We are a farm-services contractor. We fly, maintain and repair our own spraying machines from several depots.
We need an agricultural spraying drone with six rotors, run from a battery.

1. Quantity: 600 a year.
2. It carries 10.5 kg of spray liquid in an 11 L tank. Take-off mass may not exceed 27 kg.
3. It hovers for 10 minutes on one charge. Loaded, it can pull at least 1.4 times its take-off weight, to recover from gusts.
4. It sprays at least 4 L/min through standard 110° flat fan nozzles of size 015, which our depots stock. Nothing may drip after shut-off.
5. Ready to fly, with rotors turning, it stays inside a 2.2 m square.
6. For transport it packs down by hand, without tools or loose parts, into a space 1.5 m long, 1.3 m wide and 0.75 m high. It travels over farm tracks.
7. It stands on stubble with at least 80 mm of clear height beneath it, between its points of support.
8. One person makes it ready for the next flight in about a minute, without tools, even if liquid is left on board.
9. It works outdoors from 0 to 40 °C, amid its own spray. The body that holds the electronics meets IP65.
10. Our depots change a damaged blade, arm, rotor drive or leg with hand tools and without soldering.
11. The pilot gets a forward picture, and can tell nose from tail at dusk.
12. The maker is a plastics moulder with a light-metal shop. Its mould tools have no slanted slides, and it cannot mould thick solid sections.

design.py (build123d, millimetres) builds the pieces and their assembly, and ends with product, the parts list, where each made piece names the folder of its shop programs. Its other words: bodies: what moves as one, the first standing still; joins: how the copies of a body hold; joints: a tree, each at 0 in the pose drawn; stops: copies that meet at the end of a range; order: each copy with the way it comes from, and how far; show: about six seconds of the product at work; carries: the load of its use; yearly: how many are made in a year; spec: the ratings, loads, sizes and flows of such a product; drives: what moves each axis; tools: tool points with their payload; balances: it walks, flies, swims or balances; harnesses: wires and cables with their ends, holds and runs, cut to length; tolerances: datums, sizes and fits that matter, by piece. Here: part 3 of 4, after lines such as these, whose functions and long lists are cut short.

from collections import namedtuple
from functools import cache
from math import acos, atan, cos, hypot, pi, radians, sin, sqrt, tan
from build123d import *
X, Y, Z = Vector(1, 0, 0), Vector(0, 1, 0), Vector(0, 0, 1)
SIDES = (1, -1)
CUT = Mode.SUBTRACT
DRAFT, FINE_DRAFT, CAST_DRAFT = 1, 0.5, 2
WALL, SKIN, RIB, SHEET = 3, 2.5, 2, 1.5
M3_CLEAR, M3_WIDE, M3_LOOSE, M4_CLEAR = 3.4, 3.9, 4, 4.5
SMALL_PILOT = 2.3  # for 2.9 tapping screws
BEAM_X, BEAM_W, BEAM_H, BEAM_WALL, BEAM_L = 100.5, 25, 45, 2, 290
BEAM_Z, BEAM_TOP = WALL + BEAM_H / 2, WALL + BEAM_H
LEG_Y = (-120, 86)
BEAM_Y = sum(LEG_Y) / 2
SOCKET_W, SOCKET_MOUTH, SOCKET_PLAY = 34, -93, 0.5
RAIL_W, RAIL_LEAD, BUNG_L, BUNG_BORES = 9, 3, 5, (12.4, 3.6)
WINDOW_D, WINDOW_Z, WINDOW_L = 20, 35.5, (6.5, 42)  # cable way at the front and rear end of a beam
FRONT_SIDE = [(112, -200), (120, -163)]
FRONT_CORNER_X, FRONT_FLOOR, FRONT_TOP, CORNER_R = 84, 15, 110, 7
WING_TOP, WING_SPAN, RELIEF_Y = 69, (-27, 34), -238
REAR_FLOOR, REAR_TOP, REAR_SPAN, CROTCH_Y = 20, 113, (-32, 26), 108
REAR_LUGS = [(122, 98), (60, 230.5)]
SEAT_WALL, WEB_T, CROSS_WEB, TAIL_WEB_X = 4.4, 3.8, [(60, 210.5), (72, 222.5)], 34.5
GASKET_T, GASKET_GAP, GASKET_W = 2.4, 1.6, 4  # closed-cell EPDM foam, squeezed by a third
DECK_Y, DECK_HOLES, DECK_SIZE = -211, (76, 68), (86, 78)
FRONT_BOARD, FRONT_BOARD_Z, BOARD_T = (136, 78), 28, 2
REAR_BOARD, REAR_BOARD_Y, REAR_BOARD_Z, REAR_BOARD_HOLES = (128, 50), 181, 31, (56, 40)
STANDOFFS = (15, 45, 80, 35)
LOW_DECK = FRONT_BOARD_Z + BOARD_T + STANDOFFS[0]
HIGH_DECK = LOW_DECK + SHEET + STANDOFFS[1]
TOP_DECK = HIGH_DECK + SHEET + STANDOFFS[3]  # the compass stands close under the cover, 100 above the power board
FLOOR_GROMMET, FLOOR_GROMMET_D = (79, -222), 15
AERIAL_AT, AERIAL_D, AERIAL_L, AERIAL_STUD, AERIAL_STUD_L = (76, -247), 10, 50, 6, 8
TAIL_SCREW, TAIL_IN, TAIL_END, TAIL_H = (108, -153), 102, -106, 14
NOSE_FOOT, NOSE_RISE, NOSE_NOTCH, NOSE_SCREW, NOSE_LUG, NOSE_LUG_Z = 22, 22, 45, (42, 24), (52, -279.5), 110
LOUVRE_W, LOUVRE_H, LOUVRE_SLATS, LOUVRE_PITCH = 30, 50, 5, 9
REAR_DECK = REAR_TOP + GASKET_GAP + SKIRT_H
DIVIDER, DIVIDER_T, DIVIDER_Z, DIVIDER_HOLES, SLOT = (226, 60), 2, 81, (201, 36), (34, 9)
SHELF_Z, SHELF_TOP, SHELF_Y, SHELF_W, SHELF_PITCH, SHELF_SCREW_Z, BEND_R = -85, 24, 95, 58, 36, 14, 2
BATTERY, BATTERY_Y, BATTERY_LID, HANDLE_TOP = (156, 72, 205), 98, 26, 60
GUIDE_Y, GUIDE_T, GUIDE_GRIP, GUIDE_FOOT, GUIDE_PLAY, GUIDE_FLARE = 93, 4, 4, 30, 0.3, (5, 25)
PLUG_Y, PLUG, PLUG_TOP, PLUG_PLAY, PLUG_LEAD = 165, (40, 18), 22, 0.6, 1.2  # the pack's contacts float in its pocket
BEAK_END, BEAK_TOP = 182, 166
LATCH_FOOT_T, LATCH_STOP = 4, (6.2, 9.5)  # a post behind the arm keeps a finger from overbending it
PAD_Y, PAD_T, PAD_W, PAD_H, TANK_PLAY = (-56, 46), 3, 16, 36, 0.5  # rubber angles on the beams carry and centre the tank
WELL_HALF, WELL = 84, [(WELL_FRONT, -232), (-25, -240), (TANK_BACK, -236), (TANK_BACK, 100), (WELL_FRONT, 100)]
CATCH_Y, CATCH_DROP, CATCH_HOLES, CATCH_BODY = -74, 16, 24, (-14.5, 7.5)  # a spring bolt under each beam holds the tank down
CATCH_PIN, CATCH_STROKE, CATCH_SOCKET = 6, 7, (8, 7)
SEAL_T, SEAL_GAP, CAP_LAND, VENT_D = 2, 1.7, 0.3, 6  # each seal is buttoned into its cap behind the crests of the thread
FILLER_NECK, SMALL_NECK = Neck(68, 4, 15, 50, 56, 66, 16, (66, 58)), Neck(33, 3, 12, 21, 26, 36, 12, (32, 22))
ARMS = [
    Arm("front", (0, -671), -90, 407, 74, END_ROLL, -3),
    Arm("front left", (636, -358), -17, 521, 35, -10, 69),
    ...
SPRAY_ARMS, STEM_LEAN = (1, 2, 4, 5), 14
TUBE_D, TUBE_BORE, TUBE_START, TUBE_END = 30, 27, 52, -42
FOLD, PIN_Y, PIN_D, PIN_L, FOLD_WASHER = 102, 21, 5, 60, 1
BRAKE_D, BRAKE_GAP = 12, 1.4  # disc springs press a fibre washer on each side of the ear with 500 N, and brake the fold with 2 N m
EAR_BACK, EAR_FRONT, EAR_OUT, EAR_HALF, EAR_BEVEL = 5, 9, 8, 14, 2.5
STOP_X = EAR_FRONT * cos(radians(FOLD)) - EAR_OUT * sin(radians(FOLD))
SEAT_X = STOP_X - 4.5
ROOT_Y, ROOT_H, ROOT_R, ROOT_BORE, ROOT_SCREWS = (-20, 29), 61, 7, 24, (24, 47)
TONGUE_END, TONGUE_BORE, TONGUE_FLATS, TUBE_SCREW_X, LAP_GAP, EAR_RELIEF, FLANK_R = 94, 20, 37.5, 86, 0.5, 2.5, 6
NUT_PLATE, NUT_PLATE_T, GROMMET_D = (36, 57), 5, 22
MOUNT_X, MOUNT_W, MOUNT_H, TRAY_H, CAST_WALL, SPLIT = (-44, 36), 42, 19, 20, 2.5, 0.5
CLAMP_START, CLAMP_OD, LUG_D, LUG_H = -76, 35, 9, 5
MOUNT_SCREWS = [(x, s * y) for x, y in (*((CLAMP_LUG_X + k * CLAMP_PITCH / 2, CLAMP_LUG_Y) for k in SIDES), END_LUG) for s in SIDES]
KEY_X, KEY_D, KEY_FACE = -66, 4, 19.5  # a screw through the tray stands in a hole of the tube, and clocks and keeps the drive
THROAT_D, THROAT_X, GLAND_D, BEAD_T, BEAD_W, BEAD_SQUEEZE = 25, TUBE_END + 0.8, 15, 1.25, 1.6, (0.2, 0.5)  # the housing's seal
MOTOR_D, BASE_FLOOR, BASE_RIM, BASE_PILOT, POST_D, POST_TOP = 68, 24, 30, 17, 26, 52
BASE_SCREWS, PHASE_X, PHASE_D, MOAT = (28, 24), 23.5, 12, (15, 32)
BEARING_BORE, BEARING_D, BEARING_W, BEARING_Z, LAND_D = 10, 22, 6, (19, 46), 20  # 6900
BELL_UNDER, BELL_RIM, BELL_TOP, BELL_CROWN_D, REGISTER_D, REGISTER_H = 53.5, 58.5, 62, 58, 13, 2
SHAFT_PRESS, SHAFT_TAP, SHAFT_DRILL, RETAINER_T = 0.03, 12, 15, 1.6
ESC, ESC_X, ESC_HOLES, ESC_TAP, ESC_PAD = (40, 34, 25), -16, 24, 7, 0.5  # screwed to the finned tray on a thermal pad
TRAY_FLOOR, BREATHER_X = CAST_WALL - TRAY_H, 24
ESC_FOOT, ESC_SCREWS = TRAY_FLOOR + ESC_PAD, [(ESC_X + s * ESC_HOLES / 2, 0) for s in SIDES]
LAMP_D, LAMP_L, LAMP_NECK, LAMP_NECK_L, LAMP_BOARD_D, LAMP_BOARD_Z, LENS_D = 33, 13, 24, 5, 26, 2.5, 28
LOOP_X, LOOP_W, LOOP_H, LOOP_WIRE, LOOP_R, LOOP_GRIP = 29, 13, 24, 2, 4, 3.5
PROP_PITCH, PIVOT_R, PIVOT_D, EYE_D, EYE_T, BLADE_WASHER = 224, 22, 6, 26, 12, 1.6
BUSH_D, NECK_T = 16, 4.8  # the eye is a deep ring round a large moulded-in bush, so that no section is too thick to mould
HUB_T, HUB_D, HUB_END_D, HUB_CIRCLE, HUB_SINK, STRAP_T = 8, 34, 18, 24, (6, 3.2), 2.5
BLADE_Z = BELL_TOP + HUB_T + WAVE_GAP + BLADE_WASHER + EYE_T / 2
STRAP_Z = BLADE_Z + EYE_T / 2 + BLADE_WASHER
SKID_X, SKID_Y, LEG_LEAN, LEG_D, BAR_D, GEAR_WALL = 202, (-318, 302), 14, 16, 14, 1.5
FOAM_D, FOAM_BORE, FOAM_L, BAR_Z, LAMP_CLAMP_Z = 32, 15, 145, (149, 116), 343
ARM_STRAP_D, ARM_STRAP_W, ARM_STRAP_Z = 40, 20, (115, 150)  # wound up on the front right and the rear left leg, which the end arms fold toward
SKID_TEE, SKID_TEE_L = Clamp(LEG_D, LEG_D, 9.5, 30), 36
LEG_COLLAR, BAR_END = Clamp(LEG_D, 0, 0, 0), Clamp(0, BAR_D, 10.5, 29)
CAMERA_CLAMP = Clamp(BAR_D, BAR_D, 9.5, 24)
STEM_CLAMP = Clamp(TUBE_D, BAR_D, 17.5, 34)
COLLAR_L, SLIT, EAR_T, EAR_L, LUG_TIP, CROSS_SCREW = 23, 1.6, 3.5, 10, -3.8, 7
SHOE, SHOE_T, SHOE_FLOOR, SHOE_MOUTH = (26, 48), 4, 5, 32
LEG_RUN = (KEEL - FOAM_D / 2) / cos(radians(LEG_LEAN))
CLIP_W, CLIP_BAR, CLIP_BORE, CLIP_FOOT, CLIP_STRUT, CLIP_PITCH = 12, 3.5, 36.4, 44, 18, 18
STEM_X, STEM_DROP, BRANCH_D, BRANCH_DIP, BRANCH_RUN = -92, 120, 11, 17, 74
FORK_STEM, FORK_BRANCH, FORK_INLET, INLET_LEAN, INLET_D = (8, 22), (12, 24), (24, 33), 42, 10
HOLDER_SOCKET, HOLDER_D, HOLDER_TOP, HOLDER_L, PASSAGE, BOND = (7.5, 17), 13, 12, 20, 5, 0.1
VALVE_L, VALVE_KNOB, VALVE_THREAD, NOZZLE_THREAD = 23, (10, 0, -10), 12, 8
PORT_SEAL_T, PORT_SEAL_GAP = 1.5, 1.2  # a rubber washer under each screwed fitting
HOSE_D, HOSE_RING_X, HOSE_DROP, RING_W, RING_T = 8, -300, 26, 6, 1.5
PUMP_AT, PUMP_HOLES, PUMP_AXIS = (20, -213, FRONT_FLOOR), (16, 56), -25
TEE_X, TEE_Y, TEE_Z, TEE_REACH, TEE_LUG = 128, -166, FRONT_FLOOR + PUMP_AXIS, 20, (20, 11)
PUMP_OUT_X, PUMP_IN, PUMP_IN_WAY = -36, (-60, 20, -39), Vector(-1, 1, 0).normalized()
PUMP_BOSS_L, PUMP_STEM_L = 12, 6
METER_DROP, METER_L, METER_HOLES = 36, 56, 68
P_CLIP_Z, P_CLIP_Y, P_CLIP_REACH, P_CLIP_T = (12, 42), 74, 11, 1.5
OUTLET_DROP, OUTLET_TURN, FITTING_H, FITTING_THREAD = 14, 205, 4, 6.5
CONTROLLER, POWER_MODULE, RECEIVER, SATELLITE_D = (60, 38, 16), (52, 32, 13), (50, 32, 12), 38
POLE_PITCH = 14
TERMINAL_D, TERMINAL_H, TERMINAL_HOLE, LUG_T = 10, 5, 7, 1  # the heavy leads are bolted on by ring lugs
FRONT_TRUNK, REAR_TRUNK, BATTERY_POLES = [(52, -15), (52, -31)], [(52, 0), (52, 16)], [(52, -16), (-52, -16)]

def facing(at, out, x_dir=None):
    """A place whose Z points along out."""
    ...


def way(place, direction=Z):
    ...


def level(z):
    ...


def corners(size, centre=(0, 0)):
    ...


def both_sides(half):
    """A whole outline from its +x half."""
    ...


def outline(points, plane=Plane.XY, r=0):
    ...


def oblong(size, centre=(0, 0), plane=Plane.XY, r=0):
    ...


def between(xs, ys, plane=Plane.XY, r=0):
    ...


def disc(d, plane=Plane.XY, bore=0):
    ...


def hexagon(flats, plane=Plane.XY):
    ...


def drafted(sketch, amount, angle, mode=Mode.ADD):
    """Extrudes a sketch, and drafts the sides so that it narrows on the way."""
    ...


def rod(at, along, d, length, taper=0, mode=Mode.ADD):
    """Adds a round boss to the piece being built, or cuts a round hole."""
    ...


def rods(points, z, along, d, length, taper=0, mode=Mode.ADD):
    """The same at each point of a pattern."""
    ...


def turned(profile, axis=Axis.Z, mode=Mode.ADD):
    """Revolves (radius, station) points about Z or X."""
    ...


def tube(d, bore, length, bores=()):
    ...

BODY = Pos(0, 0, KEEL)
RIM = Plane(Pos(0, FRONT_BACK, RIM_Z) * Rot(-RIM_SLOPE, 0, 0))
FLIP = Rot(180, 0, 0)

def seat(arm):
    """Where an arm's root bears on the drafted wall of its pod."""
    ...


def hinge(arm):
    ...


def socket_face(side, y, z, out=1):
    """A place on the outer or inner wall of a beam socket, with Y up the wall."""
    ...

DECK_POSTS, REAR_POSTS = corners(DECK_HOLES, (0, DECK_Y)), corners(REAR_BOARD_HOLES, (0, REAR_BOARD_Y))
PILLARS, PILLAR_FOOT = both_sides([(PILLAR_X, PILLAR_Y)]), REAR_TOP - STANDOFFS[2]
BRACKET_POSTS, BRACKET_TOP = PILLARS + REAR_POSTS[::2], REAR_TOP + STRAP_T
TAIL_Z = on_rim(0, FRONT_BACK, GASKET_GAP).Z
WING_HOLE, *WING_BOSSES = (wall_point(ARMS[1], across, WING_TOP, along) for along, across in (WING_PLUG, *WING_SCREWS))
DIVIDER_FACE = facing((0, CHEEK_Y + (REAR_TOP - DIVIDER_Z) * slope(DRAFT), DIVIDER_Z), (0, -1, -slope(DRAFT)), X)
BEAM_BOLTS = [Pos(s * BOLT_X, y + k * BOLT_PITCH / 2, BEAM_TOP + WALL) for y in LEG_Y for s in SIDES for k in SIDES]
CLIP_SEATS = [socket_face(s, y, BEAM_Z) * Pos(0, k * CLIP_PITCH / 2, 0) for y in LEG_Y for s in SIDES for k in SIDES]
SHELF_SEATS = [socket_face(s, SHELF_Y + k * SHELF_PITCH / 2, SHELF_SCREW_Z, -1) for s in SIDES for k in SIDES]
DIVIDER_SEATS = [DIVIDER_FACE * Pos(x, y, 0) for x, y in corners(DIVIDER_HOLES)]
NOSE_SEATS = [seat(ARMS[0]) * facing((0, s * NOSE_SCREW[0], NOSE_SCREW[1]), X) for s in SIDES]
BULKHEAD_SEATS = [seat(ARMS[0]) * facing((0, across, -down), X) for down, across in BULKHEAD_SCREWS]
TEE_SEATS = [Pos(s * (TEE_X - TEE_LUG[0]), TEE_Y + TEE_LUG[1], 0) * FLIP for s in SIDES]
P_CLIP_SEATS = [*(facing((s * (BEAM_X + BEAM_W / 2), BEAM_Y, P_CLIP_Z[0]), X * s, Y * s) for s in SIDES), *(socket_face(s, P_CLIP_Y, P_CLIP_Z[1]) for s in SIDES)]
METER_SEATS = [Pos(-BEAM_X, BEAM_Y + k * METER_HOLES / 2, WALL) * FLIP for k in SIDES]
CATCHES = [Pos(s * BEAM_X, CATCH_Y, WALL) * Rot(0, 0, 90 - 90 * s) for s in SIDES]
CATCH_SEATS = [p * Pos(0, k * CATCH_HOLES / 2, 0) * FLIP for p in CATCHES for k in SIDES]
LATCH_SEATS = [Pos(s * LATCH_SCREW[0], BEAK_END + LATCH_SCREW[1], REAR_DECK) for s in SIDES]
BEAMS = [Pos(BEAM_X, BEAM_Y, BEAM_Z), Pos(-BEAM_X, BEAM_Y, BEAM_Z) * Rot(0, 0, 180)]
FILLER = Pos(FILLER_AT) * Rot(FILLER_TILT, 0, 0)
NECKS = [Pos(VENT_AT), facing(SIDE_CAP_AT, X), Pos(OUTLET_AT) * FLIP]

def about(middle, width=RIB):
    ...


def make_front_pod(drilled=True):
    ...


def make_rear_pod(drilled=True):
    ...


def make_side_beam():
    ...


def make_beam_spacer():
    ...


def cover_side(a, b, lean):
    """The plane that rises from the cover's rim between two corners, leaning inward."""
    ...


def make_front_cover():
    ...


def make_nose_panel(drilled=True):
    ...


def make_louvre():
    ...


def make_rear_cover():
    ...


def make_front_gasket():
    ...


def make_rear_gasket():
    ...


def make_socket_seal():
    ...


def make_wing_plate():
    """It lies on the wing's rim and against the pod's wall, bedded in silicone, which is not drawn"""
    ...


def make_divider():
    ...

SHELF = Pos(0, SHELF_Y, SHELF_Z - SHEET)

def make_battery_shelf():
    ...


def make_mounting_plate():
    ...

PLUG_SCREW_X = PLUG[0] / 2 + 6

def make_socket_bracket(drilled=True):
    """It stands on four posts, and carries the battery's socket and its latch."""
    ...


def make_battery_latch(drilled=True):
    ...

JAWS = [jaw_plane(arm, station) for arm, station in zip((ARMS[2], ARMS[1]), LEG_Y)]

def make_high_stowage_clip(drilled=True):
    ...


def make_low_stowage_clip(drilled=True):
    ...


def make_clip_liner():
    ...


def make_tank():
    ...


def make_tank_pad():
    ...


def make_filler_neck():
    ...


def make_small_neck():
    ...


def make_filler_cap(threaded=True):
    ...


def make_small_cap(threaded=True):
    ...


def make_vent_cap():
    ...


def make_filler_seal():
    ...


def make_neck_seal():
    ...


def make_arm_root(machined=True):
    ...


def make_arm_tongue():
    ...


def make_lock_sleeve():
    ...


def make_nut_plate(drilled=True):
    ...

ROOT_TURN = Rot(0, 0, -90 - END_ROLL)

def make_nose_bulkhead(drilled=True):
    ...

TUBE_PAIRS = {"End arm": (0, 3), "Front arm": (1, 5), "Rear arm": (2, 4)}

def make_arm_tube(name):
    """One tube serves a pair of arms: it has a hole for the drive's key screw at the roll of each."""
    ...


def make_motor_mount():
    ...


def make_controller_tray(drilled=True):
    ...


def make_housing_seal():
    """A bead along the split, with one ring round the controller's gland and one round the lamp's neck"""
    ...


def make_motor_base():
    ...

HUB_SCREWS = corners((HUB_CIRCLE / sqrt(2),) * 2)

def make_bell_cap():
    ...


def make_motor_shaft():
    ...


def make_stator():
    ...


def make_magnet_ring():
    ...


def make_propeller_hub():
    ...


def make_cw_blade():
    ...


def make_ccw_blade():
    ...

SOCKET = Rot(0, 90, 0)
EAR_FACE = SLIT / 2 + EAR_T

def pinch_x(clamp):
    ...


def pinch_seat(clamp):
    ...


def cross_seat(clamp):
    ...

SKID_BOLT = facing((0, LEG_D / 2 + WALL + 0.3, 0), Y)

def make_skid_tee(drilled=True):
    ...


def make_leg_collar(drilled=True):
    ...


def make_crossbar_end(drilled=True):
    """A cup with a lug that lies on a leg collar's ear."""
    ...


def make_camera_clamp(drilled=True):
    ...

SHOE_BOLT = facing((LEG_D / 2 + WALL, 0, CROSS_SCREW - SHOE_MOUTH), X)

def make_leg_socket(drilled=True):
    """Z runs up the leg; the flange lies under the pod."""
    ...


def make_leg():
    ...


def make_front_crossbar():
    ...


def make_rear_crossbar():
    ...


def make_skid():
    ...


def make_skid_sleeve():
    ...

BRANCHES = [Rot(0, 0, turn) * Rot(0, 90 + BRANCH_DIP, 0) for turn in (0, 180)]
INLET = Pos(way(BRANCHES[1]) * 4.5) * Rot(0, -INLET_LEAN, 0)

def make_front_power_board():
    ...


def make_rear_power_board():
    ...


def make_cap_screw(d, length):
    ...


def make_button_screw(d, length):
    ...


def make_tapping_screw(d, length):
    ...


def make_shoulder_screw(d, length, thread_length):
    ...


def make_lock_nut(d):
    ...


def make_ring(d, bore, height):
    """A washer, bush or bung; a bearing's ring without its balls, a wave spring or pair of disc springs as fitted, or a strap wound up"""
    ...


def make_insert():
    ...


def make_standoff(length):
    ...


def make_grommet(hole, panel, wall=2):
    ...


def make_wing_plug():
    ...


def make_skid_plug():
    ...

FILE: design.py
@cache
def make_hose_clip():
    r = HOSE_D / 2 + P_CLIP_T
    with BuildPart() as part:
        extrude(between(about(0, 8), (-4, P_CLIP_REACH)), P_CLIP_T)
        rod((-4, P_CLIP_REACH, r), X, 2 * r, 8)
        rod((-4, P_CLIP_REACH, r), X, HOSE_D, 8, mode=CUT)
        Hole(M3_CLEAR / 2)
    return part.part


@cache
def make_terminal():
    with BuildPart() as part:
        extrude(disc(TERMINAL_D), TERMINAL_H)
        extrude(disc(TERMINAL_HOLE - BOND), -BOARD_T - 1)
        Hole(5 / 2)
    return part.part


@cache
def make_blade_bush():
    return tube(BUSH_D, PIVOT_D + 0.02, EYE_T)


@cache
def make_breather():
    with BuildPart() as part:
        extrude(disc(9), 0.3)
    return part.part


@cache
def make_thermal_pad():
    with BuildPart() as part:
        extrude(oblong(ESC[:2], r=3), ESC_PAD + 0.1)
        with GridLocations(ESC_HOLES, 0, 2, 1):
            Hole(M3_CLEAR / 2)
    return part.part


# Bought units
@cache
def make_case(size):
    with BuildPart() as part:
        extrude(oblong(size[:2], r=3), size[2])
        chamfer(part.edges().group_by(Axis.Z)[-1], 0.8)
    return part.part


@cache
def make_speed_controller():
    """Its supply and throttle leads leave the potting through a round gland."""
    with BuildPart() as part:
        add(make_case(ESC))
        rod((0, 0, -ESC_FOOT), -X, GLAND_D, ESC_X - TUBE_END)
        rods(both_sides([(ESC_HOLES / 2, 0)]), 0, Z, 3, ESC_TAP, mode=CUT)
    return part.part


@cache
def make_aerial():
    with BuildPart() as part:
        rod((0, 0, 0), Z, AERIAL_D, AERIAL_L, DRAFT)
        fillet(part.edges().group_by(Axis.Z)[-1], 3)
        extrude(disc(AERIAL_STUD), -AERIAL_STUD_L)
    return part.part


@cache
def make_aerial_nut():
    with BuildPart() as part:
        extrude(hexagon(10), 3.2)
        Hole(AERIAL_STUD / 2)
    return part.part


CATCH_AXIS, CATCH_COLLAR = Vector(0, 0, -CATCH_DROP), CATCH_BODY[0] + 7


@cache
def make_tank_catch():
    """The housing of a spring bolt; X points outboard."""
    start, end = CATCH_BODY
    with BuildPart() as part:
        extrude(oblong((2 * end, CATCH_HOLES + 8), r=3), -WALL)
        extrude(oblong((2 * end - 2, 7)), -CATCH_DROP)
        rod(CATCH_AXIS + X * start, X, 2 * CATCH_PIN, end - start)
        rod(CATCH_AXIS + X * start, X, CATCH_PIN + 0.06, end - start, mode=CUT)
        rod(CATCH_AXIS + X * CATCH_COLLAR, X, CATCH_PIN + 2.5, CATCH_STROKE + 2, mode=CUT)
        rods([(0, k * CATCH_HOLES / 2) for k in SIDES], 0, -Z, M3_CLEAR, WALL, mode=CUT)
    return part.part


@cache
def make_tank_bolt():
    r, tip, knob = CATCH_PIN / 2, WELL_HALF - BEAM_X - CATCH_STROKE + 1, CATCH_BODY[1] + 0.5
    with BuildPart() as part:
        turned([(0, tip), (r - 1, tip), (r, tip + 1), (r, CATCH_COLLAR), (r + 1, CATCH_COLLAR), (r + 1, CATCH_COLLAR + 2), (r, CATCH_COLLAR + 2), (r, knob),
                (5, knob), (5, knob + 4), (9, knob + 6), (9, knob + 8), (8, knob + 9), (0, knob + 9)], Axis.X)
    return part.part


@cache
def make_satellite_unit():
    with BuildPart() as part:
        extrude(disc(SATELLITE_D), 14)
        fillet(part.edges().group_by(Axis.Z)[-1], 5)
    return part.part


@cache
def make_battery():
    with BuildPart() as part:
        extrude(oblong(BATTERY[:2], r=8), BATTERY[2])
        chamfer(part.edges().group_by(Axis.Z)[0], 3)
        for s in SIDES:
            loft([oblong((2 * (GUIDE_GRIP + more), GUIDE_T + 2 * more), (s * BATTERY[0] / 2, GUIDE_Y - BATTERY_Y), level(z))
                  for more, z in ((GUIDE_FLARE[0], 0), (GUIDE_PLAY, GUIDE_FLARE[1]), (GUIDE_PLAY, BATTERY[2]))], ruled=True, mode=CUT)
    return part.part


@cache
def make_battery_lid():
    front, beak = -BATTERY[1] / 2, REAR_DECK + 1 - SHELF_Z - BATTERY[2]
    with BuildPart() as part:
        extrude(oblong(BATTERY[:2], r=8), BATTERY_LID)
        fillet(part.edges().group_by(Axis.Z)[-1], 5)
        extrude(between(about(0, PLUG[0] + 10), (20, BEAK_END - BATTERY_Y), level(beak), 5), BEAK_TOP - REAR_DECK - 1)
        loft([oblong([v + 2 * (PLUG_PLAY + more) for v in PLUG], (0, PLUG_Y - BATTERY_Y), level(beak + z), 5 + more)
              for more, z in ((PLUG_LEAD, 0), (0, 2 * PLUG_LEAD), (0, 12))], ruled=True, mode=CUT)
        with BuildSketch(Plane.XZ.offset(-front - 1)):
            add(between(about(0, BATTERY[0] - 6), (8, HANDLE_TOP), r=9))
            add(between(about(0, BATTERY[0] - 56), (10, HANDLE_TOP - 12), r=6), mode=CUT)
        extrude(amount=-22)
    return part.part


@cache
def make_battery_socket():
    with BuildPart() as part:
        extrude(oblong((2 * PLUG_SCREW_X + 9, PLUG[1]), r=4), 5)
        extrude(oblong(PLUG, r=5), PLUG_TOP)
        chamfer(part.edges().group_by(Axis.Z)[-1], PLUG_LEAD)
        extrude(oblong((PLUG[0] - 4, PLUG[1] - 4), r=4), -8)
        for s in SIDES:
            rod((s * PLUG_SCREW_X, 0, 0), Z, 3, 5, mode=CUT)
            rod((s * POLE_PITCH / 2, 0, PLUG_TOP), -Z, 7, 12, mode=CUT)
    return part.part


@cache
def make_camera():
    with BuildPart() as part:
        turned([(0, 0), (30, 0), (38, 6), (38, 24), (35, 27), (33, 27), (33, 38), (29, 42), (24, 42), (22, 39), (8, 39), (7, 42), (4, 42), (3.5, 41), (0, 41)])
        extrude(disc(BAR_D), CAMERA_CLAMP.floor - CAMERA_CLAMP.mouth)
        rod((0, BAR_D / 2, -CROSS_SCREW), -Y, SMALL_PILOT, 9, mode=CUT)
    return part.part


@cache
def make_status_lamp():
    with BuildPart() as part:
        with Locations((31, 0, 9)):
            Box(34, 16, 34)
        fillet(part.edges(), 3)
        extrude(between((LUG_TIP, 20), (EAR_FACE, EAR_FACE + EAR_T)), EAR_L / 2, both=True)
        rod((0, 0, 0), Y, M3_CLEAR, 2 * EAR_FACE, mode=CUT)
    return part.part


def push_in(at, along, hose):
    """A push-in hose socket that ends at a point."""
    rod(at, -along, hose + 6, 14)
    rod(at, -along, PASSAGE, 14, mode=CUT)


@cache
def make_pump():
    axis = Vector(0, 0, PUMP_AXIS)
    with BuildPart() as part:
        extrude(oblong((PUMP_HOLES[0] + 12, PUMP_HOLES[1] + 10), r=4), -WALL)
        extrude(oblong((PUMP_HOLES[0], 20)), -10)
        rod(axis - X * 26, X, 42, 56)
        rod(axis + X * 30, X, 38, 5, 30)
        extrude(oblong((48, 44), (0, PUMP_AXIS), Plane.YZ.offset(-26), 8), -42)
        drafted(oblong((30, 26), (0, PUMP_AXIS), Plane.YZ.offset(-68), 5), -10, 5)
        for y, z in corners((38, 34), (0, PUMP_AXIS)):
            rod((-68, y, z), -X, 5.5, 2)
        rod(PUMP_IN, PUMP_IN_WAY, 14, PUMP_BOSS_L)
        rod(Vector(PUMP_IN) + PUMP_IN_WAY * PUMP_BOSS_L, -PUMP_IN_WAY, INLET_D, PUMP_STEM_L + 2, mode=CUT)
        rod((PUMP_OUT_X, 22, PUMP_AXIS), Y, 17, 12)
        rod((PUMP_OUT_X, 24, PUMP_AXIS), Y, 12, 10, mode=CUT)
        rod(axis - X * 14, X, 25, 32, mode=CUT)
        rod(axis - X * 40.1, X, 6.06, 76, mode=CUT)
        for x, y in corners(PUMP_HOLES):
            rod((x, y, 0), -Z, M3_CLEAR, WALL, mode=CUT)
    return part.part


@cache
def make_pump_rotor():
    with BuildPart() as part:
        rod((-13, 0, PUMP_AXIS), X, 24, 30)
        rod((-40, 0, PUMP_AXIS), X, 6, 74)
    return part.part

@cache
def make_suction_fitting():
    with BuildPart() as part:
        extrude(disc(INLET_D), -PUMP_STEM_L - PORT_SEAL_GAP)
        extrude(disc(17), TEE_REACH - PUMP_BOSS_L - PORT_SEAL_GAP)
        Hole(PASSAGE / 2 + 1)
    return part.part


def tee_run():
    rod(X * -10, X, 11, 20)
    for s in SIDES:
        push_in(X * s * TEE_REACH, X * s, HOSE_D)


@cache
def make_pump_tee():
    stem = TEE_Y - PUMP_AT[1] - 24
    with BuildPart() as part:
        tee_run()
        rod((0, 0, 0), -Y, 10, 9)
        rod(Y * -8, -Y, 12, stem - 8)
        rod((0, 0, 0), -Y, 6, stem, mode=CUT)
        rod(X * -10, X, PASSAGE, 20, mode=CUT)
    return part.part


@cache
def make_hose_tee():
    with BuildPart() as part:
        tee_run()
        rod((0, 0, 0), Y, 10, 10)
        push_in(Y * TEE_REACH, Y, HOSE_D)
        rod((-TEE_LUG[0], TEE_LUG[1], TEE_Z), Z, 7, -2 * TEE_Z)
        extrude(outline([(-TEE_LUG[0], TEE_LUG[1] + 2), (-TEE_LUG[0] + 2, 5), (-5, 5), (-5, TEE_LUG[1] + 2)]), 1.5, both=True)
        rod((-TEE_LUG[0], TEE_LUG[1], TEE_Z), Z, M3_CLEAR, -2 * TEE_Z, mode=CUT)
        rod((0, 0, 0), Y, PASSAGE - 0.5, 10, mode=CUT)
        rod(X * -10, X, PASSAGE, 20, mode=CUT)
    return part.part


@cache
def make_flow_meter():
    with BuildPart() as part:
        extrude(oblong((14, METER_HOLES + 10), r=5), -WALL)
        rod((-9, 0, -19), X, 32, 18)
        extrude(oblong((12, 16)), -8)
        rod((0, -16, -METER_DROP), Y, 15, 32)
        for s in SIDES:
            push_in(Vector(0, s * METER_L / 2, -METER_DROP), Y * s, 12)
            rod((0, s * METER_HOLES / 2, 0), -Z, M3_CLEAR, WALL, mode=CUT)
        rod((0, -16, -METER_DROP), Y, 8, 32, mode=CUT)
    return part.part


@cache
def make_tank_outlet():
    """A cap with a strainer basket and a swivel elbow that shuts when its hose is pulled; the passage is drawn open"""
    neck, mouth = SMALL_NECK.d / 2, -SMALL_NECK.skirt
    with BuildPart() as part:
        turned([(0, -22), (9, -22), (10, 0), (neck, 0), (neck, mouth), (neck + 4, mouth), (neck + 4, WALL), (8, WALL), (8, OUTLET_DROP + 8), (0, OUTLET_DROP + 8)])
        rod((0, 0, OUTLET_DROP), X, 14, 10)
        push_in(Vector(TEE_REACH, 0, OUTLET_DROP), X, 12)
        rod((0, 0, -20), Z, 10, OUTLET_DROP + 25, mode=CUT)
        rod((0, 0, OUTLET_DROP), X, 8, 10, mode=CUT)
        for z in (-8, -12, -16):
            extrude(oblong((30, 7), plane=level(z)), 1.5, mode=CUT)
    return part.part


@cache
def make_hose_fitting():
    with BuildPart() as part:
        extrude(disc(INLET_D), -FITTING_THREAD)
        extrude(hexagon(14), FITTING_H)
        Hole(PASSAGE / 2)
    return part.part


@cache
def make_drip_valve():
    """An in-line body between holder and nozzle, with the diaphragm's cap at its side; its passage is drawn open."""
    with BuildPart() as part:
        rod(VALVE_KNOB, X, 21, 15)
        fillet(part.edges().filter_by(GeomType.CIRCLE), 4)
        rod(VALVE_KNOB, -X, HOLDER_D - 1, VALVE_KNOB[0])
        extrude(disc(HOLDER_D), -VALVE_L)
        extrude(disc(8), VALVE_THREAD)
        rod((0, 0, -VALVE_L), Z, 8, NOZZLE_THREAD + 2, mode=CUT)
        rod((0, 0, -VALVE_L), Z, 3, VALVE_L + VALVE_THREAD, mode=CUT)
    return part.part


@cache
def make_vent_valve():
    """A duckbill that buttons into the vent cap; its slit is drawn open."""
    r = (VENT_D + 0.4) / 2
    with BuildPart() as part:
        turned([(1.6, WALL + 1), (r + 1.5, WALL + 1), (r + 1.5, WALL), (r, WALL), (r, 0), (r + 0.8, 0), (r - 0.4, -2), (1.3, -9), (0.6, -9), (1.6, -2)])
    return part.part


@cache
def make_nozzle():
    with BuildPart() as part:
        turned([(2.5, NOZZLE_THREAD), (4, NOZZLE_THREAD), (4, 0), (7, 0), (10.5, -6), (12.5, -15), (12, -19), (7, -21), (5, -25), (0.6, -25), (0.6, -22), (2.5, -20)])
        extrude(outline([(0, -23), (0.9, -25.5), (-0.9, -25.5)], Plane.YZ), 8, both=True, mode=CUT)
    return part.part


# Where every copy stands
HINGES = [BODY * hinge(a) for a in ARMS]
DRIVES = [BODY * seat(a) * Pos(a.length, 0, 0) for a in ARMS]
HUBS = [d * Rot(0, 0, a.propeller - a.heading) for d, a in zip(DRIVES, ARMS)]
PIVOTS = [h * Rot(0, 0, turn) * Pos(PIVOT_R, 0, BLADE_Z) for h in HUBS for turn in (0, 180)]
PINS = [h * Pos(0, PIN_Y, 0) * (FLIP if a.roll > 90 else Pos()) for h, a in zip(HINGES, ARMS)]
ALONG = facing((0, 0, 0), X, Y)
NUT_PLATES = [h * Pos(SEAT_X - (SEAT_WALL if k else WALL), 0, 0) * ALONG * FLIP for k, h in enumerate(HINGES)]
LAMPS = [d * Pos(MOUNT_X[1], 0, 0) * ALONG for d in DRIVES]
STEMS = [DRIVES[k] * Pos(STEM_X, 0, 0) * Rot(-STEM_LEAN if k in (1, 4) else STEM_LEAN, 0, 0) for k in SPRAY_ARMS]
STEM_CLAMPS = [s * facing((0, 0, 0), X, -Z) for s in STEMS]
FORKS = [s * Pos(0, 0, -STEM_DROP) for s in STEMS]
HOLDERS = [f * Pos(way(b) * BRANCH_RUN) * Rot(0, 0, turn) for f in FORKS for b, turn in zip(BRANCHES, (0, 180))]
LEGS = [Pos(s * SKID_X, y, FOAM_D / 2) * Rot(0, 0, 90 - 90 * s) * Rot(0, -LEG_LEAN, 0) for y in LEG_Y for s in SIDES]
SHOES = [leg * Pos(0, 0, LEG_RUN) for leg in LEGS]
SKID_TEES = [leg * facing((0, 0, 0), Y, Z) for leg in LEGS]
COLLARS = [LEGS[n] * Pos(0, 0, (z - FOAM_D / 2) / cos(radians(LEG_LEAN))) * Rot(0, 0, turn)
           for n, z, turn in [*((n, BAR_Z[n // 2], 0) for n in range(4)), (2, LAMP_CLAMP_Z, 180)]]
COLLAR_LUGS = [p * Pos(pinch_x(LEG_COLLAR), 0, 0) * Rot(0, 180, 0) for p in COLLARS]
BAR_ENDS = [p * Rot(0, LEG_LEAN, 0) for p in COLLAR_LUGS[:4]]
CAMERA_MOUNT = facing((0, LEG_Y[0], BAR_ENDS[0].position.Z), X, -Y)
CLAMPS = [*((p, STEM_CLAMP) for p in STEM_CLAMPS), (CAMERA_MOUNT, CAMERA_CLAMP)]
SKID_ENDS = [facing((s * SKID_X, y, FOAM_D / 2), Y * y) for s in SIDES for y in SKID_Y]
CLIPS = [[BODY * socket_face(s, y, BEAM_Z) * Rot(0, -90, 0) for s in SIDES] for y in LEG_Y]
PUMP = BODY * Pos(PUMP_AT)


def on_body(points, z, turn=Pos()):
    return [BODY * Pos(x, y, z) * turn for x, y in points]


def lifted(seats, by):
    return [BODY * p * Pos(0, 0, by) for p in seats]


def on_each(frames, points, z, turn=Pos()):
    return [f * Pos(x, y, z) * turn for f in frames for x, y in points]


MIDDLE = [(0, 0)]
TERMINALS = [*on_each(on_body([(0, DECK_Y)], FRONT_BOARD_Z), FRONT_TRUNK, BOARD_T), *on_each(on_body([(0, REAR_BOARD_Y)], REAR_BOARD_Z), REAR_TRUNK + BATTERY_POLES, BOARD_T)]
BUNGS = [[BODY * facing((s * BEAM_X, BEAM_Y + k * (BEAM_L / 2 + SOCKET_PLAY), WINDOW_Z), Y * k) for k in SIDES] for s in SIDES]
FORK_MOUTHS, PUMP_MOUTH = [f * INLET * Pos(0, 0, FORK_INLET[1]) for f in FORKS], PUMP * facing(PUMP_IN, PUMP_IN_WAY) * Pos(0, 0, PUMP_BOSS_L)
VALVES = on_each(HOLDERS, MIDDLE, -HOLDER_L - PORT_SEAL_GAP)
NOZZLES = on_each(VALVES, MIDDLE, -VALVE_L - PORT_SEAL_GAP)
LOUVRE_SEAT = cover_side(*FRONT_SIDE, 4)
PLACES = {
    "Front pod": [BODY],
    "Rear pod": [BODY],
    "Front pod insert": [*on_body(DECK_POSTS, FRONT_BOARD_Z), *on_body(both_sides([TAIL_SCREW]), TAIL_Z), *on_each([PUMP], corners(PUMP_HOLES), 0, FLIP)],
    "Rear pod insert": [*on_body(REAR_POSTS, REAR_BOARD_Z), *on_body(PILLARS, PILLAR_FOOT), *on_body(both_sides(REAR_LUGS), REAR_TOP)],
    "Side beam": lifted(BEAMS, 0),
    "Beam spacer": lifted(BEAM_BOLTS, BEAM_WALL - BEAM_TOP),
    "Trunk bung": BUNGS[0],
    "Signal bung": BUNGS[1],
    "Beam bolt": lifted(BEAM_BOLTS, 0),
    "Beam nut": [p * FLIP for p in lifted(BEAM_BOLTS, -BEAM_TOP - WALL - SHOE_T)],
    "Divider": lifted([DIVIDER_FACE], 0),
    "Divider screw": lifted(DIVIDER_SEATS, DIVIDER_T),
    "Divider nut": [p * FLIP for p in lifted(DIVIDER_SEATS, -WALL)],
    "Battery shelf": [BODY * SHELF],
    "Shelf screw, thread lock": lifted(SHELF_SEATS, SHEET),
    "High stowage clip": CLIPS[0],
    "Low stowage clip": CLIPS[1],
    "Clip liner": [p * jaw.location for pair, jaw in zip(CLIPS, JAWS) for p in pair],
    "Stowage clip screw, thread lock": lifted(CLIP_SEATS, CLIP_BAR),
    "Wing plate": [BODY * Pos(0, 0, WING_TOP), BODY * Pos(0, 0, WING_TOP + SHEET) * Rot(0, 180, 0)],
    "Wing plate screw": on_body(both_sides(WING_BOSSES), WING_TOP + SHEET),
    "Wing plug": on_body(both_sides([WING_HOLE]), WING_TOP + SHEET),
    "Nose panel": [BODY],
    "Nose screw": [p * FLIP for p in lifted(NOSE_SEATS, -WALL)],
    "Front gasket": lifted([RIM.location], 0),
    "Front cover": [BODY],
    "Cover insert": on_body(both_sides([NOSE_LUG]), NOSE_LUG_Z, FLIP),
    "Louvre": [BODY * facing((s * p.X, p.Y, p.Z), (s * n.X, n.Y, n.Z), Z.cross(Vector(s * n.X, n.Y, 0))) * Pos(0, LOUVRE_H / 2 + 3, 0)
               for s in SIDES for p, n in [(LOUVRE_SEAT.origin, LOUVRE_SEAT.z_dir)]],
    "Front cover screw": [*on_body(both_sides([TAIL_SCREW]), TAIL_Z + SKIN), *on_body(both_sides([NOSE_LUG]), NOSE_LUG_Z - SKIN, FLIP)],
    "Rear gasket": on_body(MIDDLE, REAR_TOP),
    "Rear cover": [BODY],
    "Socket seal": on_body([(0, PLUG_Y)], REAR_DECK - SKIN - SEAL_T),
    "Rear cover screw": on_body(both_sides(REAR_LUGS), REAR_TOP + GASKET_GAP + SKIN),
    "Battery latch": on_body([(0, BEAK_END)], REAR_DECK),
    "Latch screw, nylon patch": lifted(LATCH_SEATS, LATCH_FOOT_T),
    "Floor grommet": on_body(both_sides([FLOOR_GROMMET]), FRONT_FLOOR + WALL, FLIP),
    "Front power board": on_body([(0, DECK_Y)], FRONT_BOARD_Z),
    "Aerial": on_body(both_sides([AERIAL_AT]), FRONT_FLOOR, FLIP),
    "Aerial nut": on_body(both_sides([AERIAL_AT]), FRONT_FLOOR + WALL),
    "Power terminal": TERMINALS,
    "Terminal screw, thread lock": on_each(TERMINALS, MIDDLE, TERMINAL_H + LUG_T),
    "Short standoff": on_body(DECK_POSTS, FRONT_BOARD_Z + BOARD_T),
    "Long standoff": on_body(DECK_POSTS, LOW_DECK + SHEET),
    "Top standoff": on_body(DECK_POSTS, HIGH_DECK + SHEET),
    "Mounting plate": [BODY * Pos(0, DECK_Y, z) for z in (LOW_DECK, HIGH_DECK, TOP_DECK)],
    "Plate screw, thread lock": on_body(DECK_POSTS, TOP_DECK + SHEET),
    "Power module": on_body([(0, DECK_Y + 18)], LOW_DECK + SHEET),
    "Radio receiver": on_body([(0, DECK_Y - 18)], LOW_DECK + SHEET),
    "Flight controller": on_body([(0, DECK_Y + 12)], HIGH_DECK + SHEET),
    "Satellite unit": on_body([(0, DECK_Y + 19)], TOP_DECK + SHEET),
    "Rear power board": on_body([(0, REAR_BOARD_Y)], REAR_BOARD_Z),
    "Board screw, thread lock": on_body(REAR_POSTS[1::2], REAR_BOARD_Z + BOARD_T),
    "Socket standoff": on_body(BRACKET_POSTS, PILLAR_FOOT),
    "Socket bracket": on_body([(0, PLUG_Y)], REAR_TOP),
    "Battery socket": on_body([(0, PLUG_Y)], BRACKET_TOP),
    "Socket screw, thread lock": on_body(both_sides([(PLUG_SCREW_X, PLUG_Y)]), REAR_TOP, FLIP),
    "Bracket screw, thread lock": on_body(BRACKET_POSTS, BRACKET_TOP),
    "Battery": on_body([(0, BATTERY_Y)], SHELF_Z),
    "Battery lid": on_body([(0, BATTERY_Y)], SHELF_Z + BATTERY[2]),
    "Tank pad": [BODY * facing((s * (BEAM_X - BEAM_W / 2), y, BEAM_TOP), Y * -s, X * s) for s, y in zip(SIDES, PAD_Y[::-1])],
    "Tank catch": lifted(CATCHES, 0),
    "Tank bolt": lifted(CATCHES, -CATCH_DROP),
    "Catch screw, thread lock": lifted(CATCH_SEATS, WALL),
    "Tank": [BODY],
    "Filler neck": lifted([FILLER], 0),
    "Small neck": lifted(NECKS, 0),
    "Filler seal": lifted([FILLER], (SEAL_GAP - SEAL_T) / 2),
    "Filler cap": lifted([FILLER], SEAL_GAP),
    "Neck seal": lifted(NECKS, (SEAL_GAP - SEAL_T) / 2),
    "Vent cap": lifted(NECKS[:1], SEAL_GAP),
    "Vent valve": lifted(NECKS[:1], SEAL_GAP),
    "Small cap": lifted(NECKS[1:2], SEAL_GAP),
    "Tank outlet": [BODY * NECKS[2] * Pos(0, 0, SEAL_GAP) * Rot(0, 0, OUTLET_TURN)],
    "Leg socket": SHOES,
    "Leg": on_each(LEGS, MIDDLE, SKID_TEE.floor),
    "Leg bolt": [p * SHOE_BOLT for p in SHOES],
    "Leg nut": [p * Rot(0, 0, 180) * SHOE_BOLT for p in SHOES],
    "Skid tee": SKID_TEES,
    "Skid tee screw": [p * cross_seat(SKID_TEE) for p in SKID_TEES],
    "Skid bolt": [p * SKID_BOLT for p in SKID_TEES],
    "Skid nut": [p * FLIP * SKID_BOLT for p in SKID_TEES],
    "Leg collar": COLLARS,
    "Collar screw": [p * pinch_seat(LEG_COLLAR) * Pos(0, 0, EAR_T) for p in COLLARS],
    "Collar nut": [p * FLIP * pinch_seat(LEG_COLLAR) for p in COLLARS],
    "Crossbar end": BAR_ENDS,
    "Crossbar screw": [p * cross_seat(BAR_END) for p in BAR_ENDS],
    "Front crossbar": [BAR_ENDS[0] * SOCKET * Pos(0, 0, BAR_END.floor)],
    "Rear crossbar": [BAR_ENDS[2] * SOCKET * Pos(0, 0, BAR_END.floor)],
    "Camera clamp": [CAMERA_MOUNT],
    "Pinch screw": [p * pinch_seat(c) for p, c in CLAMPS],
    "Pinch nut": [p * FLIP * pinch_seat(c) for p, c in CLAMPS],
    "Cross screw": [p * cross_seat(c) for p, c in CLAMPS],
    "Skid": [facing(end.position, Y, way(leg)) for end, leg in zip(SKID_ENDS[::2], LEGS)],
    "Skid sleeve": [p * FLIP for p in SKID_ENDS],
    "Skid plug": SKID_ENDS,
    "Camera": [CAMERA_MOUNT * SOCKET * Pos(0, 0, CAMERA_CLAMP.mouth)],
    "Status lamp": COLLAR_LUGS[4:],
    "Arm strap": [LEGS[n] * Pos(0, 0, (z - FOAM_D / 2) / cos(radians(LEG_LEAN)) - ARM_STRAP_W / 2) for n, z in zip((1, 2), ARM_STRAP_Z)],
    "Arm root": HINGES,
    "Nose bulkhead": [NUT_PLATES[0] * ROOT_TURN.inverse()],
    "Bulkhead screw, thread lock": lifted(BULKHEAD_SEATS, 0),
    "Nut plate": NUT_PLATES[1:],
    "Arm grommet": NUT_PLATES,
    "Root screw, thread lock": [h * facing((STOP_X, y, z), X) for h in HINGES for y, z in corners(ROOT_SCREWS)],
    "Arm tongue": HINGES,
    "Fold washer": [p * turn * Pos(0, 0, EAR_HALF) for p in PINS for turn in (Pos(), FLIP)],
    "Fold spring": [p * turn * Pos(0, 0, EAR_HALF + FOLD_WASHER) for p in PINS for turn in (Pos(), FLIP)],
    "Fold pin": on_each(PINS, MIDDLE, ROOT_H / 2 - 0.1),
    "Fold nut": on_each(PINS, MIDDLE, -ROOT_H / 2 - 0.1, FLIP),
    "Lock sleeve": HINGES,
    **{f"{name} tube": [HINGES[k] * facing((TUBE_START, 0, 0), X, Z) for k in arms] for name, arms in TUBE_PAIRS.items()},
    "Tube screw, thread lock": [h * turn * Pos(TUBE_SCREW_X, 0, TUBE_D / 2) for h in HINGES for turn in (Pos(), FLIP)],
    "Motor mount": DRIVES,
    "Controller tray": [d * FLIP for d in DRIVES],
    "Mount screw, nylon patch": on_each(DRIVES, MOUNT_SCREWS, SPLIT + LUG_H),
    "Key screw, thread lock": on_each(DRIVES, [(KEY_X, 0)], -KEY_FACE, FLIP),
    "Housing seal": DRIVES,
    "Breather": on_each(DRIVES, [(BREATHER_X, 0)], TRAY_FLOOR),
    "Thermal pad": on_each(DRIVES, [(ESC_X, 0)], TRAY_FLOOR),
    "Speed controller": on_each(DRIVES, [(ESC_X, 0)], ESC_FOOT),
    "Controller screw, thread lock": on_each(DRIVES, ESC_SCREWS, -TRAY_H, FLIP),
    "Motor base": DRIVES,
    "Base screw, thread lock": on_each(DRIVES, corners(BASE_SCREWS), MOUNT_H - CAST_WALL, FLIP),
    "Motor grommet": on_each(DRIVES, [(PHASE_X, 0)], BASE_FLOOR, FLIP),
    "Bearing outer ring": [d * Pos(0, 0, z) for d in DRIVES for z in BEARING_Z],
    "Bearing inner ring": [d * Pos(0, 0, z) for d in DRIVES for z in BEARING_Z],
    "Motor stator": DRIVES,
    "Motor rotor": HUBS,
    "Preload spring": on_each(HUBS, MIDDLE, POST_TOP),
    "Bell cap": HUBS,
    "Motor shaft": HUBS,
    "Thrust washer": on_each(HUBS, MIDDLE, BEARING_Z[0], FLIP),
    "Shaft screw, thread lock": on_each(HUBS, MIDDLE, BEARING_Z[0] - RETAINER_T, FLIP),
    "Propeller hub": on_each(HUBS, MIDDLE, BELL_TOP),
    "Hub screw, thread lock": on_each(HUBS, HUB_SCREWS, BELL_TOP + HUB_T - HUB_SINK[1]),
    "CW propeller blade": [p for n, p in enumerate(PIVOTS) if n % 4 < 2],
    "CCW propeller blade": [p for n, p in enumerate(PIVOTS) if n % 4 > 1],
    "Blade bush": on_each(PIVOTS, MIDDLE, -EYE_T / 2),
    "Pivot spring": on_each(PIVOTS, MIDDLE, BELL_TOP + HUB_T - BLADE_Z),
    "Pivot washer": [p * Pos(0, 0, z) for p in PIVOTS for z in (-EYE_T / 2 - BLADE_WASHER, EYE_T / 2)],
    "Hub strap": on_each(HUBS, MIDDLE, STRAP_Z),
    "Pivot screw, thread lock": on_each(PIVOTS, MIDDLE, STRAP_Z + STRAP_T - BLADE_Z),
    "Lamp cap": LAMPS,
    "Lamp board": on_each(LAMPS, MIDDLE, LAMP_BOARD_Z),
    "White lens": on_each(LAMPS[:1], MIDDLE, LAMP_L - 2),
    "Amber lens": on_each(LAMPS[1:], MIDDLE, LAMP_L - 2),
    "Wire loop": on_each(DRIVES[:2], [(LOOP_X, 0)], LOOP_GRIP - TRAY_H),
    "Hose hanger": [DRIVES[k] * Pos(HOSE_RING_X, 0, 0) * ALONG for k in SPRAY_ARMS],
    "Stem clamp": STEM_CLAMPS,
    "Sprayer stem": [p * SOCKET * Pos(0, 0, STEM_CLAMP.floor) for p in STEM_CLAMPS],
    "Sprayer fork": FORKS,
    "Fitting seal": on_each([*FORK_MOUTHS, PUMP_MOUTH], MIDDLE, PORT_SEAL_GAP - PORT_SEAL_T),
    "Hose fitting": on_each(FORK_MOUTHS, MIDDLE, PORT_SEAL_GAP),
    "Sprayer branch": [f * b * Pos(0, 0, FORK_BRANCH[0]) for f in FORKS for b in BRANCHES],
    "Nozzle holder": HOLDERS,
    "Valve seal": VALVES,
    "Drip valve": VALVES,
    "Nozzle seal": NOZZLES,
    "Nozzle": NOZZLES,
    "Pump": [PUMP],
    "Pump shaft": [PUMP],
    "Pump screw, thread lock": on_each([PUMP], corners(PUMP_HOLES), -WALL, FLIP),
    "Suction fitting": on_each([PUMP_MOUTH], MIDDLE, PORT_SEAL_GAP),
    "Pump tee": on_body([(PUMP_AT[0] + PUMP_OUT_X, TEE_Y)], TEE_Z),
    "Hose tee": [BODY * Pos(s * TEE_X, TEE_Y, TEE_Z) * Rot(0, 90 - 90 * s, 0) for s in SIDES],
    "Tee screw, thread lock": lifted(TEE_SEATS, -2 * TEE_Z),
    "Hose clip": lifted(P_CLIP_SEATS, 0),
    "Hose clip screw, thread lock": lifted(P_CLIP_SEATS, P_CLIP_T),
    "Flow meter": on_body([(-BEAM_X, BEAM_Y)], WALL),
    "Meter screw, thread lock": lifted(METER_SEATS, WALL),
}

if __name__ == "__main__":
    assembly = Compound(children=[
        *[place * make_front_pod() for place in PLACES["Front pod"]],  # Front pod
        *[place * make_rear_pod() for place in PLACES["Rear pod"]],  # Rear pod
        *[place * make_insert() for place in PLACES["Front pod insert"]],  # Front pod insert
        *[place * make_insert() for place in PLACES["Rear pod insert"]],  # Rear pod insert
        *[place * make_side_beam() for place in PLACES["Side beam"]],  # Side beam
        *[place * make_beam_spacer() for place in PLACES["Beam spacer"]],  # Beam spacer
        *[place * make_ring(WINDOW_D + 0.3, BUNG_BORES[0], BUNG_L) for place in PLACES["Trunk bung"]],  # Trunk bung
        *[place * make_ring(WINDOW_D + 0.3, BUNG_BORES[1], BUNG_L) for place in PLACES["Signal bung"]],  # Signal bung
        *[place * make_cap_screw(4, 65) for place in PLACES["Beam bolt"]],  # Beam bolt
        *[place * make_lock_nut(4) for place in PLACES["Beam nut"]],  # Beam nut
        *[place * make_divider() for place in PLACES["Divider"]],  # Divider
        *[place * make_button_screw(3, 10) for place in PLACES["Divider screw"]],  # Divider screw
        *[place * make_lock_nut(3) for place in PLACES["Divider nut"]],  # Divider nut
        *[place * make_battery_shelf() for place in PLACES["Battery shelf"]],  # Battery shelf
        *[place * make_button_screw(4, 8) for place in PLACES["Shelf screw, thread lock"]],  # Shelf screw, thread lock
        *[place * make_high_stowage_clip() for place in PLACES["High stowage clip"]],  # High stowage clip
        *[place * make_low_stowage_clip() for place in PLACES["Low stowage clip"]],  # Low stowage clip
        *[place * make_clip_liner() for place in PLACES["Clip liner"]],  # Clip liner
        *[place * make_button_screw(3, 10) for place in PLACES["Stowage clip screw, thread lock"]],  # Stowage clip screw, thread lock
        *[place * make_wing_plate() for place in PLACES["Wing plate"]],  # Wing plate
        *[place * make_tapping_screw(2.9, 9.5) for place in PLACES["Wing plate screw"]],  # Wing plate screw
        *[place * make_wing_plug() for place in PLACES["Wing plug"]],  # Wing plug
        *[place * make_nose_panel() for place in PLACES["Nose panel"]],  # Nose panel
        *[place * make_tapping_screw(2.9, 9.5) for place in PLACES["Nose screw"]],  # Nose screw
        *[place * make_front_gasket() for place in PLACES["Front gasket"]],  # Front gasket
        *[place * make_front_cover() for place in PLACES["Front cover"]],  # Front cover
        *[place * make_insert() for place in PLACES["Cover insert"]],  # Cover insert
        *[place * make_louvre() for place in PLACES["Louvre"]],  # Louvre
        *[place * make_button_screw(3, 8) for place in PLACES["Front cover screw"]],  # Front cover screw
        *[place * make_rear_gasket() for place in PLACES["Rear gasket"]],  # Rear gasket
        *[place * make_rear_cover() for place in PLACES["Rear cover"]],  # Rear cover
        *[place * make_socket_seal() for place in PLACES["Socket seal"]],  # Socket seal
        *[place * make_button_screw(3, 10) for place in PLACES["Rear cover screw"]],  # Rear cover screw
        *[place * make_battery_latch() for place in PLACES["Battery latch"]],  # Battery latch
        *[place * make_cap_screw(3, 18) for place in PLACES["Latch screw, nylon patch"]],  # Latch screw, nylon patch
        *[place * make_grommet(FLOOR_GROMMET_D, WALL) for place in PLACES["Floor grommet"]],  # Floor grommet
        *[place * make_front_power_board() for place in PLACES["Front power board"]],  # Front power board
        *[place * make_aerial() for place in PLACES["Aerial"]],  # Aerial
        *[place * make_aerial_nut() for place in PLACES["Aerial nut"]],  # Aerial nut
        *[place * make_terminal() for place in PLACES["Power terminal"]],  # Power terminal
        *[place * make_button_screw(5, 8) for place in PLACES["Terminal screw, thread lock"]],  # Terminal screw, thread lock
        *[place * make_standoff(STANDOFFS[0]) for place in PLACES["Short standoff"]],  # Short standoff
        *[place * make_standoff(STANDOFFS[1]) for place in PLACES["Long standoff"]],  # Long standoff
        *[place * make_standoff(STANDOFFS[3]) for place in PLACES["Top standoff"]],  # Top standoff
        *[place * make_standoff(STANDOFFS[2]) for place in PLACES["Socket standoff"]],  # Socket standoff
        *[place * make_mounting_plate() for place in PLACES["Mounting plate"]],  # Mounting plate
        *[place * make_button_screw(3, 8) for place in PLACES["Plate screw, thread lock"]],  # Plate screw, thread lock
        *[place * make_case(POWER_MODULE) for place in PLACES["Power module"]],  # Power module
        *[place * make_case(RECEIVER) for place in PLACES["Radio receiver"]],  # Radio receiver
        *[place * make_case(CONTROLLER) for place in PLACES["Flight controller"]],  # Flight controller
        *[place * make_satellite_unit() for place in PLACES["Satellite unit"]],  # Satellite unit
        *[place * make_rear_power_board() for place in PLACES["Rear power board"]],  # Rear power board
        *[place * make_button_screw(3, 8) for place in PLACES["Board screw, thread lock"]],  # Board screw, thread lock
        *[place * make_socket_bracket() for place in PLACES["Socket bracket"]],  # Socket bracket
        *[place * make_battery_socket() for place in PLACES["Battery socket"]],  # Battery socket
        *[place * make_button_screw(3, 8) for place in PLACES["Socket screw, thread lock"]],  # Socket screw, thread lock
        *[place * make_button_screw(3, 8) for place in PLACES["Bracket screw, thread lock"]],  # Bracket screw, thread lock
        *[place * make_battery() for place in PLACES["Battery"]],  # Battery
        *[place * make_battery_lid() for place in PLACES["Battery lid"]],  # Battery lid
        *[place * make_tank_pad() for place in PLACES["Tank pad"]],  # Tank pad
        *[place * make_tank_catch() for place in PLACES["Tank catch"]],  # Tank catch
        *[place * make_tank_bolt() for place in PLACES["Tank bolt"]],  # Tank bolt
        *[place * make_button_screw(3, 6) for place in PLACES["Catch screw, thread lock"]],  # Catch screw, thread lock
        *[place * make_tank() for place in PLACES["Tank"]],  # Tank
        *[place * make_filler_neck() for place in PLACES["Filler neck"]],  # Filler neck
        *[place * make_small_neck() for place in PLACES["Small neck"]],  # Small neck
        *[place * make_filler_seal() for place in PLACES["Filler seal"]],  # Filler seal
        *[place * make_filler_cap() for place in PLACES["Filler cap"]],  # Filler cap
        *[place * make_neck_seal() for place in PLACES["Neck seal"]],  # Neck seal
        *[place * make_small_cap() for place in PLACES["Small cap"]],  # Small cap
        *[place * make_vent_cap() for place in PLACES["Vent cap"]],  # Vent cap
        *[place * make_vent_valve() for place in PLACES["Vent valve"]],  # Vent valve

        *[place * make_tank_outlet() for place in PLACES["Tank outlet"]],  # Tank outlet
        *[place * make_leg_socket() for place in PLACES["Leg socket"]],  # Leg socket
        *[place * make_leg() for place in PLACES["Leg"]],  # Leg
        *[place * make_cap_screw(3, 28) for place in PLACES["Leg bolt"]],  # Leg bolt
        *[place * make_lock_nut(3) for place in PLACES["Leg nut"]],  # Leg nut
        *[place * make_skid_tee() for place in PLACES["Skid tee"]],  # Skid tee
        *[place * make_tapping_screw(2.9, 9.5) for place in PLACES["Skid tee screw"]],  # Skid tee screw
        *[place * make_cap_screw(3, 28) for place in PLACES["Skid bolt"]],  # Skid bolt
        *[place * make_lock_nut(3) for place in PLACES["Skid nut"]],  # Skid nut
        *[place * make_leg_collar() for place in PLACES["Leg collar"]],  # Leg collar
        *[place * make_cap_screw(3, 18) for place in PLACES["Collar screw"]],  # Collar screw
        *[place * make_lock_nut(3) for place in PLACES["Collar nut"]],  # Collar nut
        *[place * make_crossbar_end() for place in PLACES["Crossbar end"]],  # Crossbar end
        *[place * make_tapping_screw(2.9, 9.5) for place in PLACES["Crossbar screw"]],  # Crossbar screw
        *[place * make_front_crossbar() for place in PLACES["Front crossbar"]],  # Front crossbar
        *[place * make_rear_crossbar() for place in PLACES["Rear crossbar"]],  # Rear crossbar
        *[place * make_camera_clamp() for place in PLACES["Camera clamp"]],  # Camera clamp
        *[place * make_cap_screw(3, 14) for place in PLACES["Pinch screw"]],  # Pinch screw
        *[place * make_lock_nut(3) for place in PLACES["Pinch nut"]],  # Pinch nut
        *[place * make_tapping_screw(2.9, 9.5) for place in PLACES["Cross screw"]],  # Cross screw
        *[place * make_skid() for place in PLACES["Skid"]],  # Skid
        *[place * make_skid_sleeve() for place in PLACES["Skid sleeve"]],  # Skid sleeve
        *[place * make_skid_plug() for place in PLACES["Skid plug"]],  # Skid plug
        *[place * make_camera() for place in PLACES["Camera"]],  # Camera
        *[place * make_status_lamp() for place in PLACES["Status lamp"]],  # Status lamp
        *[place * make_ring(ARM_STRAP_D, LEG_D, ARM_STRAP_W) for place in PLACES["Arm strap"]],  # Arm strap
        *[place * make_arm_root() for place in PLACES["Arm root"]],  # Arm root
        *[place * make_nose_bulkhead() for place in PLACES["Nose bulkhead"]],  # Nose bulkhead
        *[place * make_button_screw(4, 8) for place in PLACES["Bulkhead screw, thread lock"]],  # Bulkhead screw, thread lock
        *[place * make_nut_plate() for place in PLACES["Nut plate"]],  # Nut plate
        *[place * make_grommet(GROMMET_D, NUT_PLATE_T) for place in PLACES["Arm grommet"]],  # Arm grommet
        *[place * make_cap_screw(4, 14) for place in PLACES["Root screw, thread lock"]],  # Root screw, thread lock
        *[place * make_arm_tongue() for place in PLACES["Arm tongue"]],  # Arm tongue
        *[place * make_ring(BRAKE_D, 5.3, FOLD_WASHER) for place in PLACES["Fold washer"]],  # Fold washer
        *[place * make_ring(BRAKE_D, 5.2, BRAKE_GAP) for place in PLACES["Fold spring"]],  # Fold spring
        *[place * make_shoulder_screw(PIN_D, PIN_L, 8) for place in PLACES["Fold pin"]],  # Fold pin
        *[place * make_lock_nut(4) for place in PLACES["Fold nut"]],  # Fold nut
        *[place * make_lock_sleeve() for place in PLACES["Lock sleeve"]],  # Lock sleeve
        *[place * make_arm_tube("End arm") for place in PLACES["End arm tube"]],  # End arm tube
        *[place * make_arm_tube("Front arm") for place in PLACES["Front arm tube"]],  # Front arm tube
        *[place * make_arm_tube("Rear arm") for place in PLACES["Rear arm tube"]],  # Rear arm tube
        *[place * make_button_screw(3, 5) for place in PLACES["Tube screw, thread lock"]],  # Tube screw, thread lock
        *[place * make_motor_mount() for place in PLACES["Motor mount"]],  # Motor mount
        *[place * make_controller_tray() for place in PLACES["Controller tray"]],  # Controller tray
        *[place * make_cap_screw(3, 10) for place in PLACES["Mount screw, nylon patch"]],  # Mount screw, nylon patch
        *[place * make_button_screw(KEY_D, 6) for place in PLACES["Key screw, thread lock"]],  # Key screw, thread lock
        *[place * make_housing_seal() for place in PLACES["Housing seal"]],  # Housing seal
        *[place * make_breather() for place in PLACES["Breather"]],  # Breather
        *[place * make_thermal_pad() for place in PLACES["Thermal pad"]],  # Thermal pad
        *[place * make_speed_controller() for place in PLACES["Speed controller"]],  # Speed controller
        *[place * make_button_screw(3, 8) for place in PLACES["Controller screw, thread lock"]],  # Controller screw, thread lock
        *[place * make_motor_base() for place in PLACES["Motor base"]],  # Motor base
        *[place * make_button_screw(3, 8) for place in PLACES["Base screw, thread lock"]],  # Base screw, thread lock
        *[place * make_grommet(PHASE_D, BASE_FLOOR - MOUNT_H + CAST_WALL) for place in PLACES["Motor grommet"]],  # Motor grommet
        *[place * make_ring(BEARING_D, 14.4, BEARING_W) for place in PLACES["Bearing outer ring"]],  # Bearing outer ring
        *[place * make_ring(13.8, BEARING_BORE, BEARING_W) for place in PLACES["Bearing inner ring"]],  # Bearing inner ring
        *[place * make_stator() for place in PLACES["Motor stator"]],  # Motor stator
        *[place * make_magnet_ring() for place in PLACES["Motor rotor"]],  # Motor rotor
        *[place * make_ring(13.5, 10.3, BELL_UNDER - POST_TOP) for place in PLACES["Preload spring"]],  # Preload spring
        *[place * make_bell_cap() for place in PLACES["Bell cap"]],  # Bell cap
        *[place * make_motor_shaft() for place in PLACES["Motor shaft"]],  # Motor shaft
        *[place * make_ring(12, 6.4, RETAINER_T) for place in PLACES["Thrust washer"]],  # Thrust washer
        *[place * make_button_screw(6, 10) for place in PLACES["Shaft screw, thread lock"]],  # Shaft screw, thread lock
        *[place * make_propeller_hub() for place in PLACES["Propeller hub"]],  # Propeller hub
        *[place * make_cap_screw(3, 10) for place in PLACES["Hub screw, thread lock"]],  # Hub screw, thread lock
        *[place * make_cw_blade() for place in PLACES["CW propeller blade"]],  # CW propeller blade
        *[place * make_ccw_blade() for place in PLACES["CCW propeller blade"]],  # CCW propeller blade
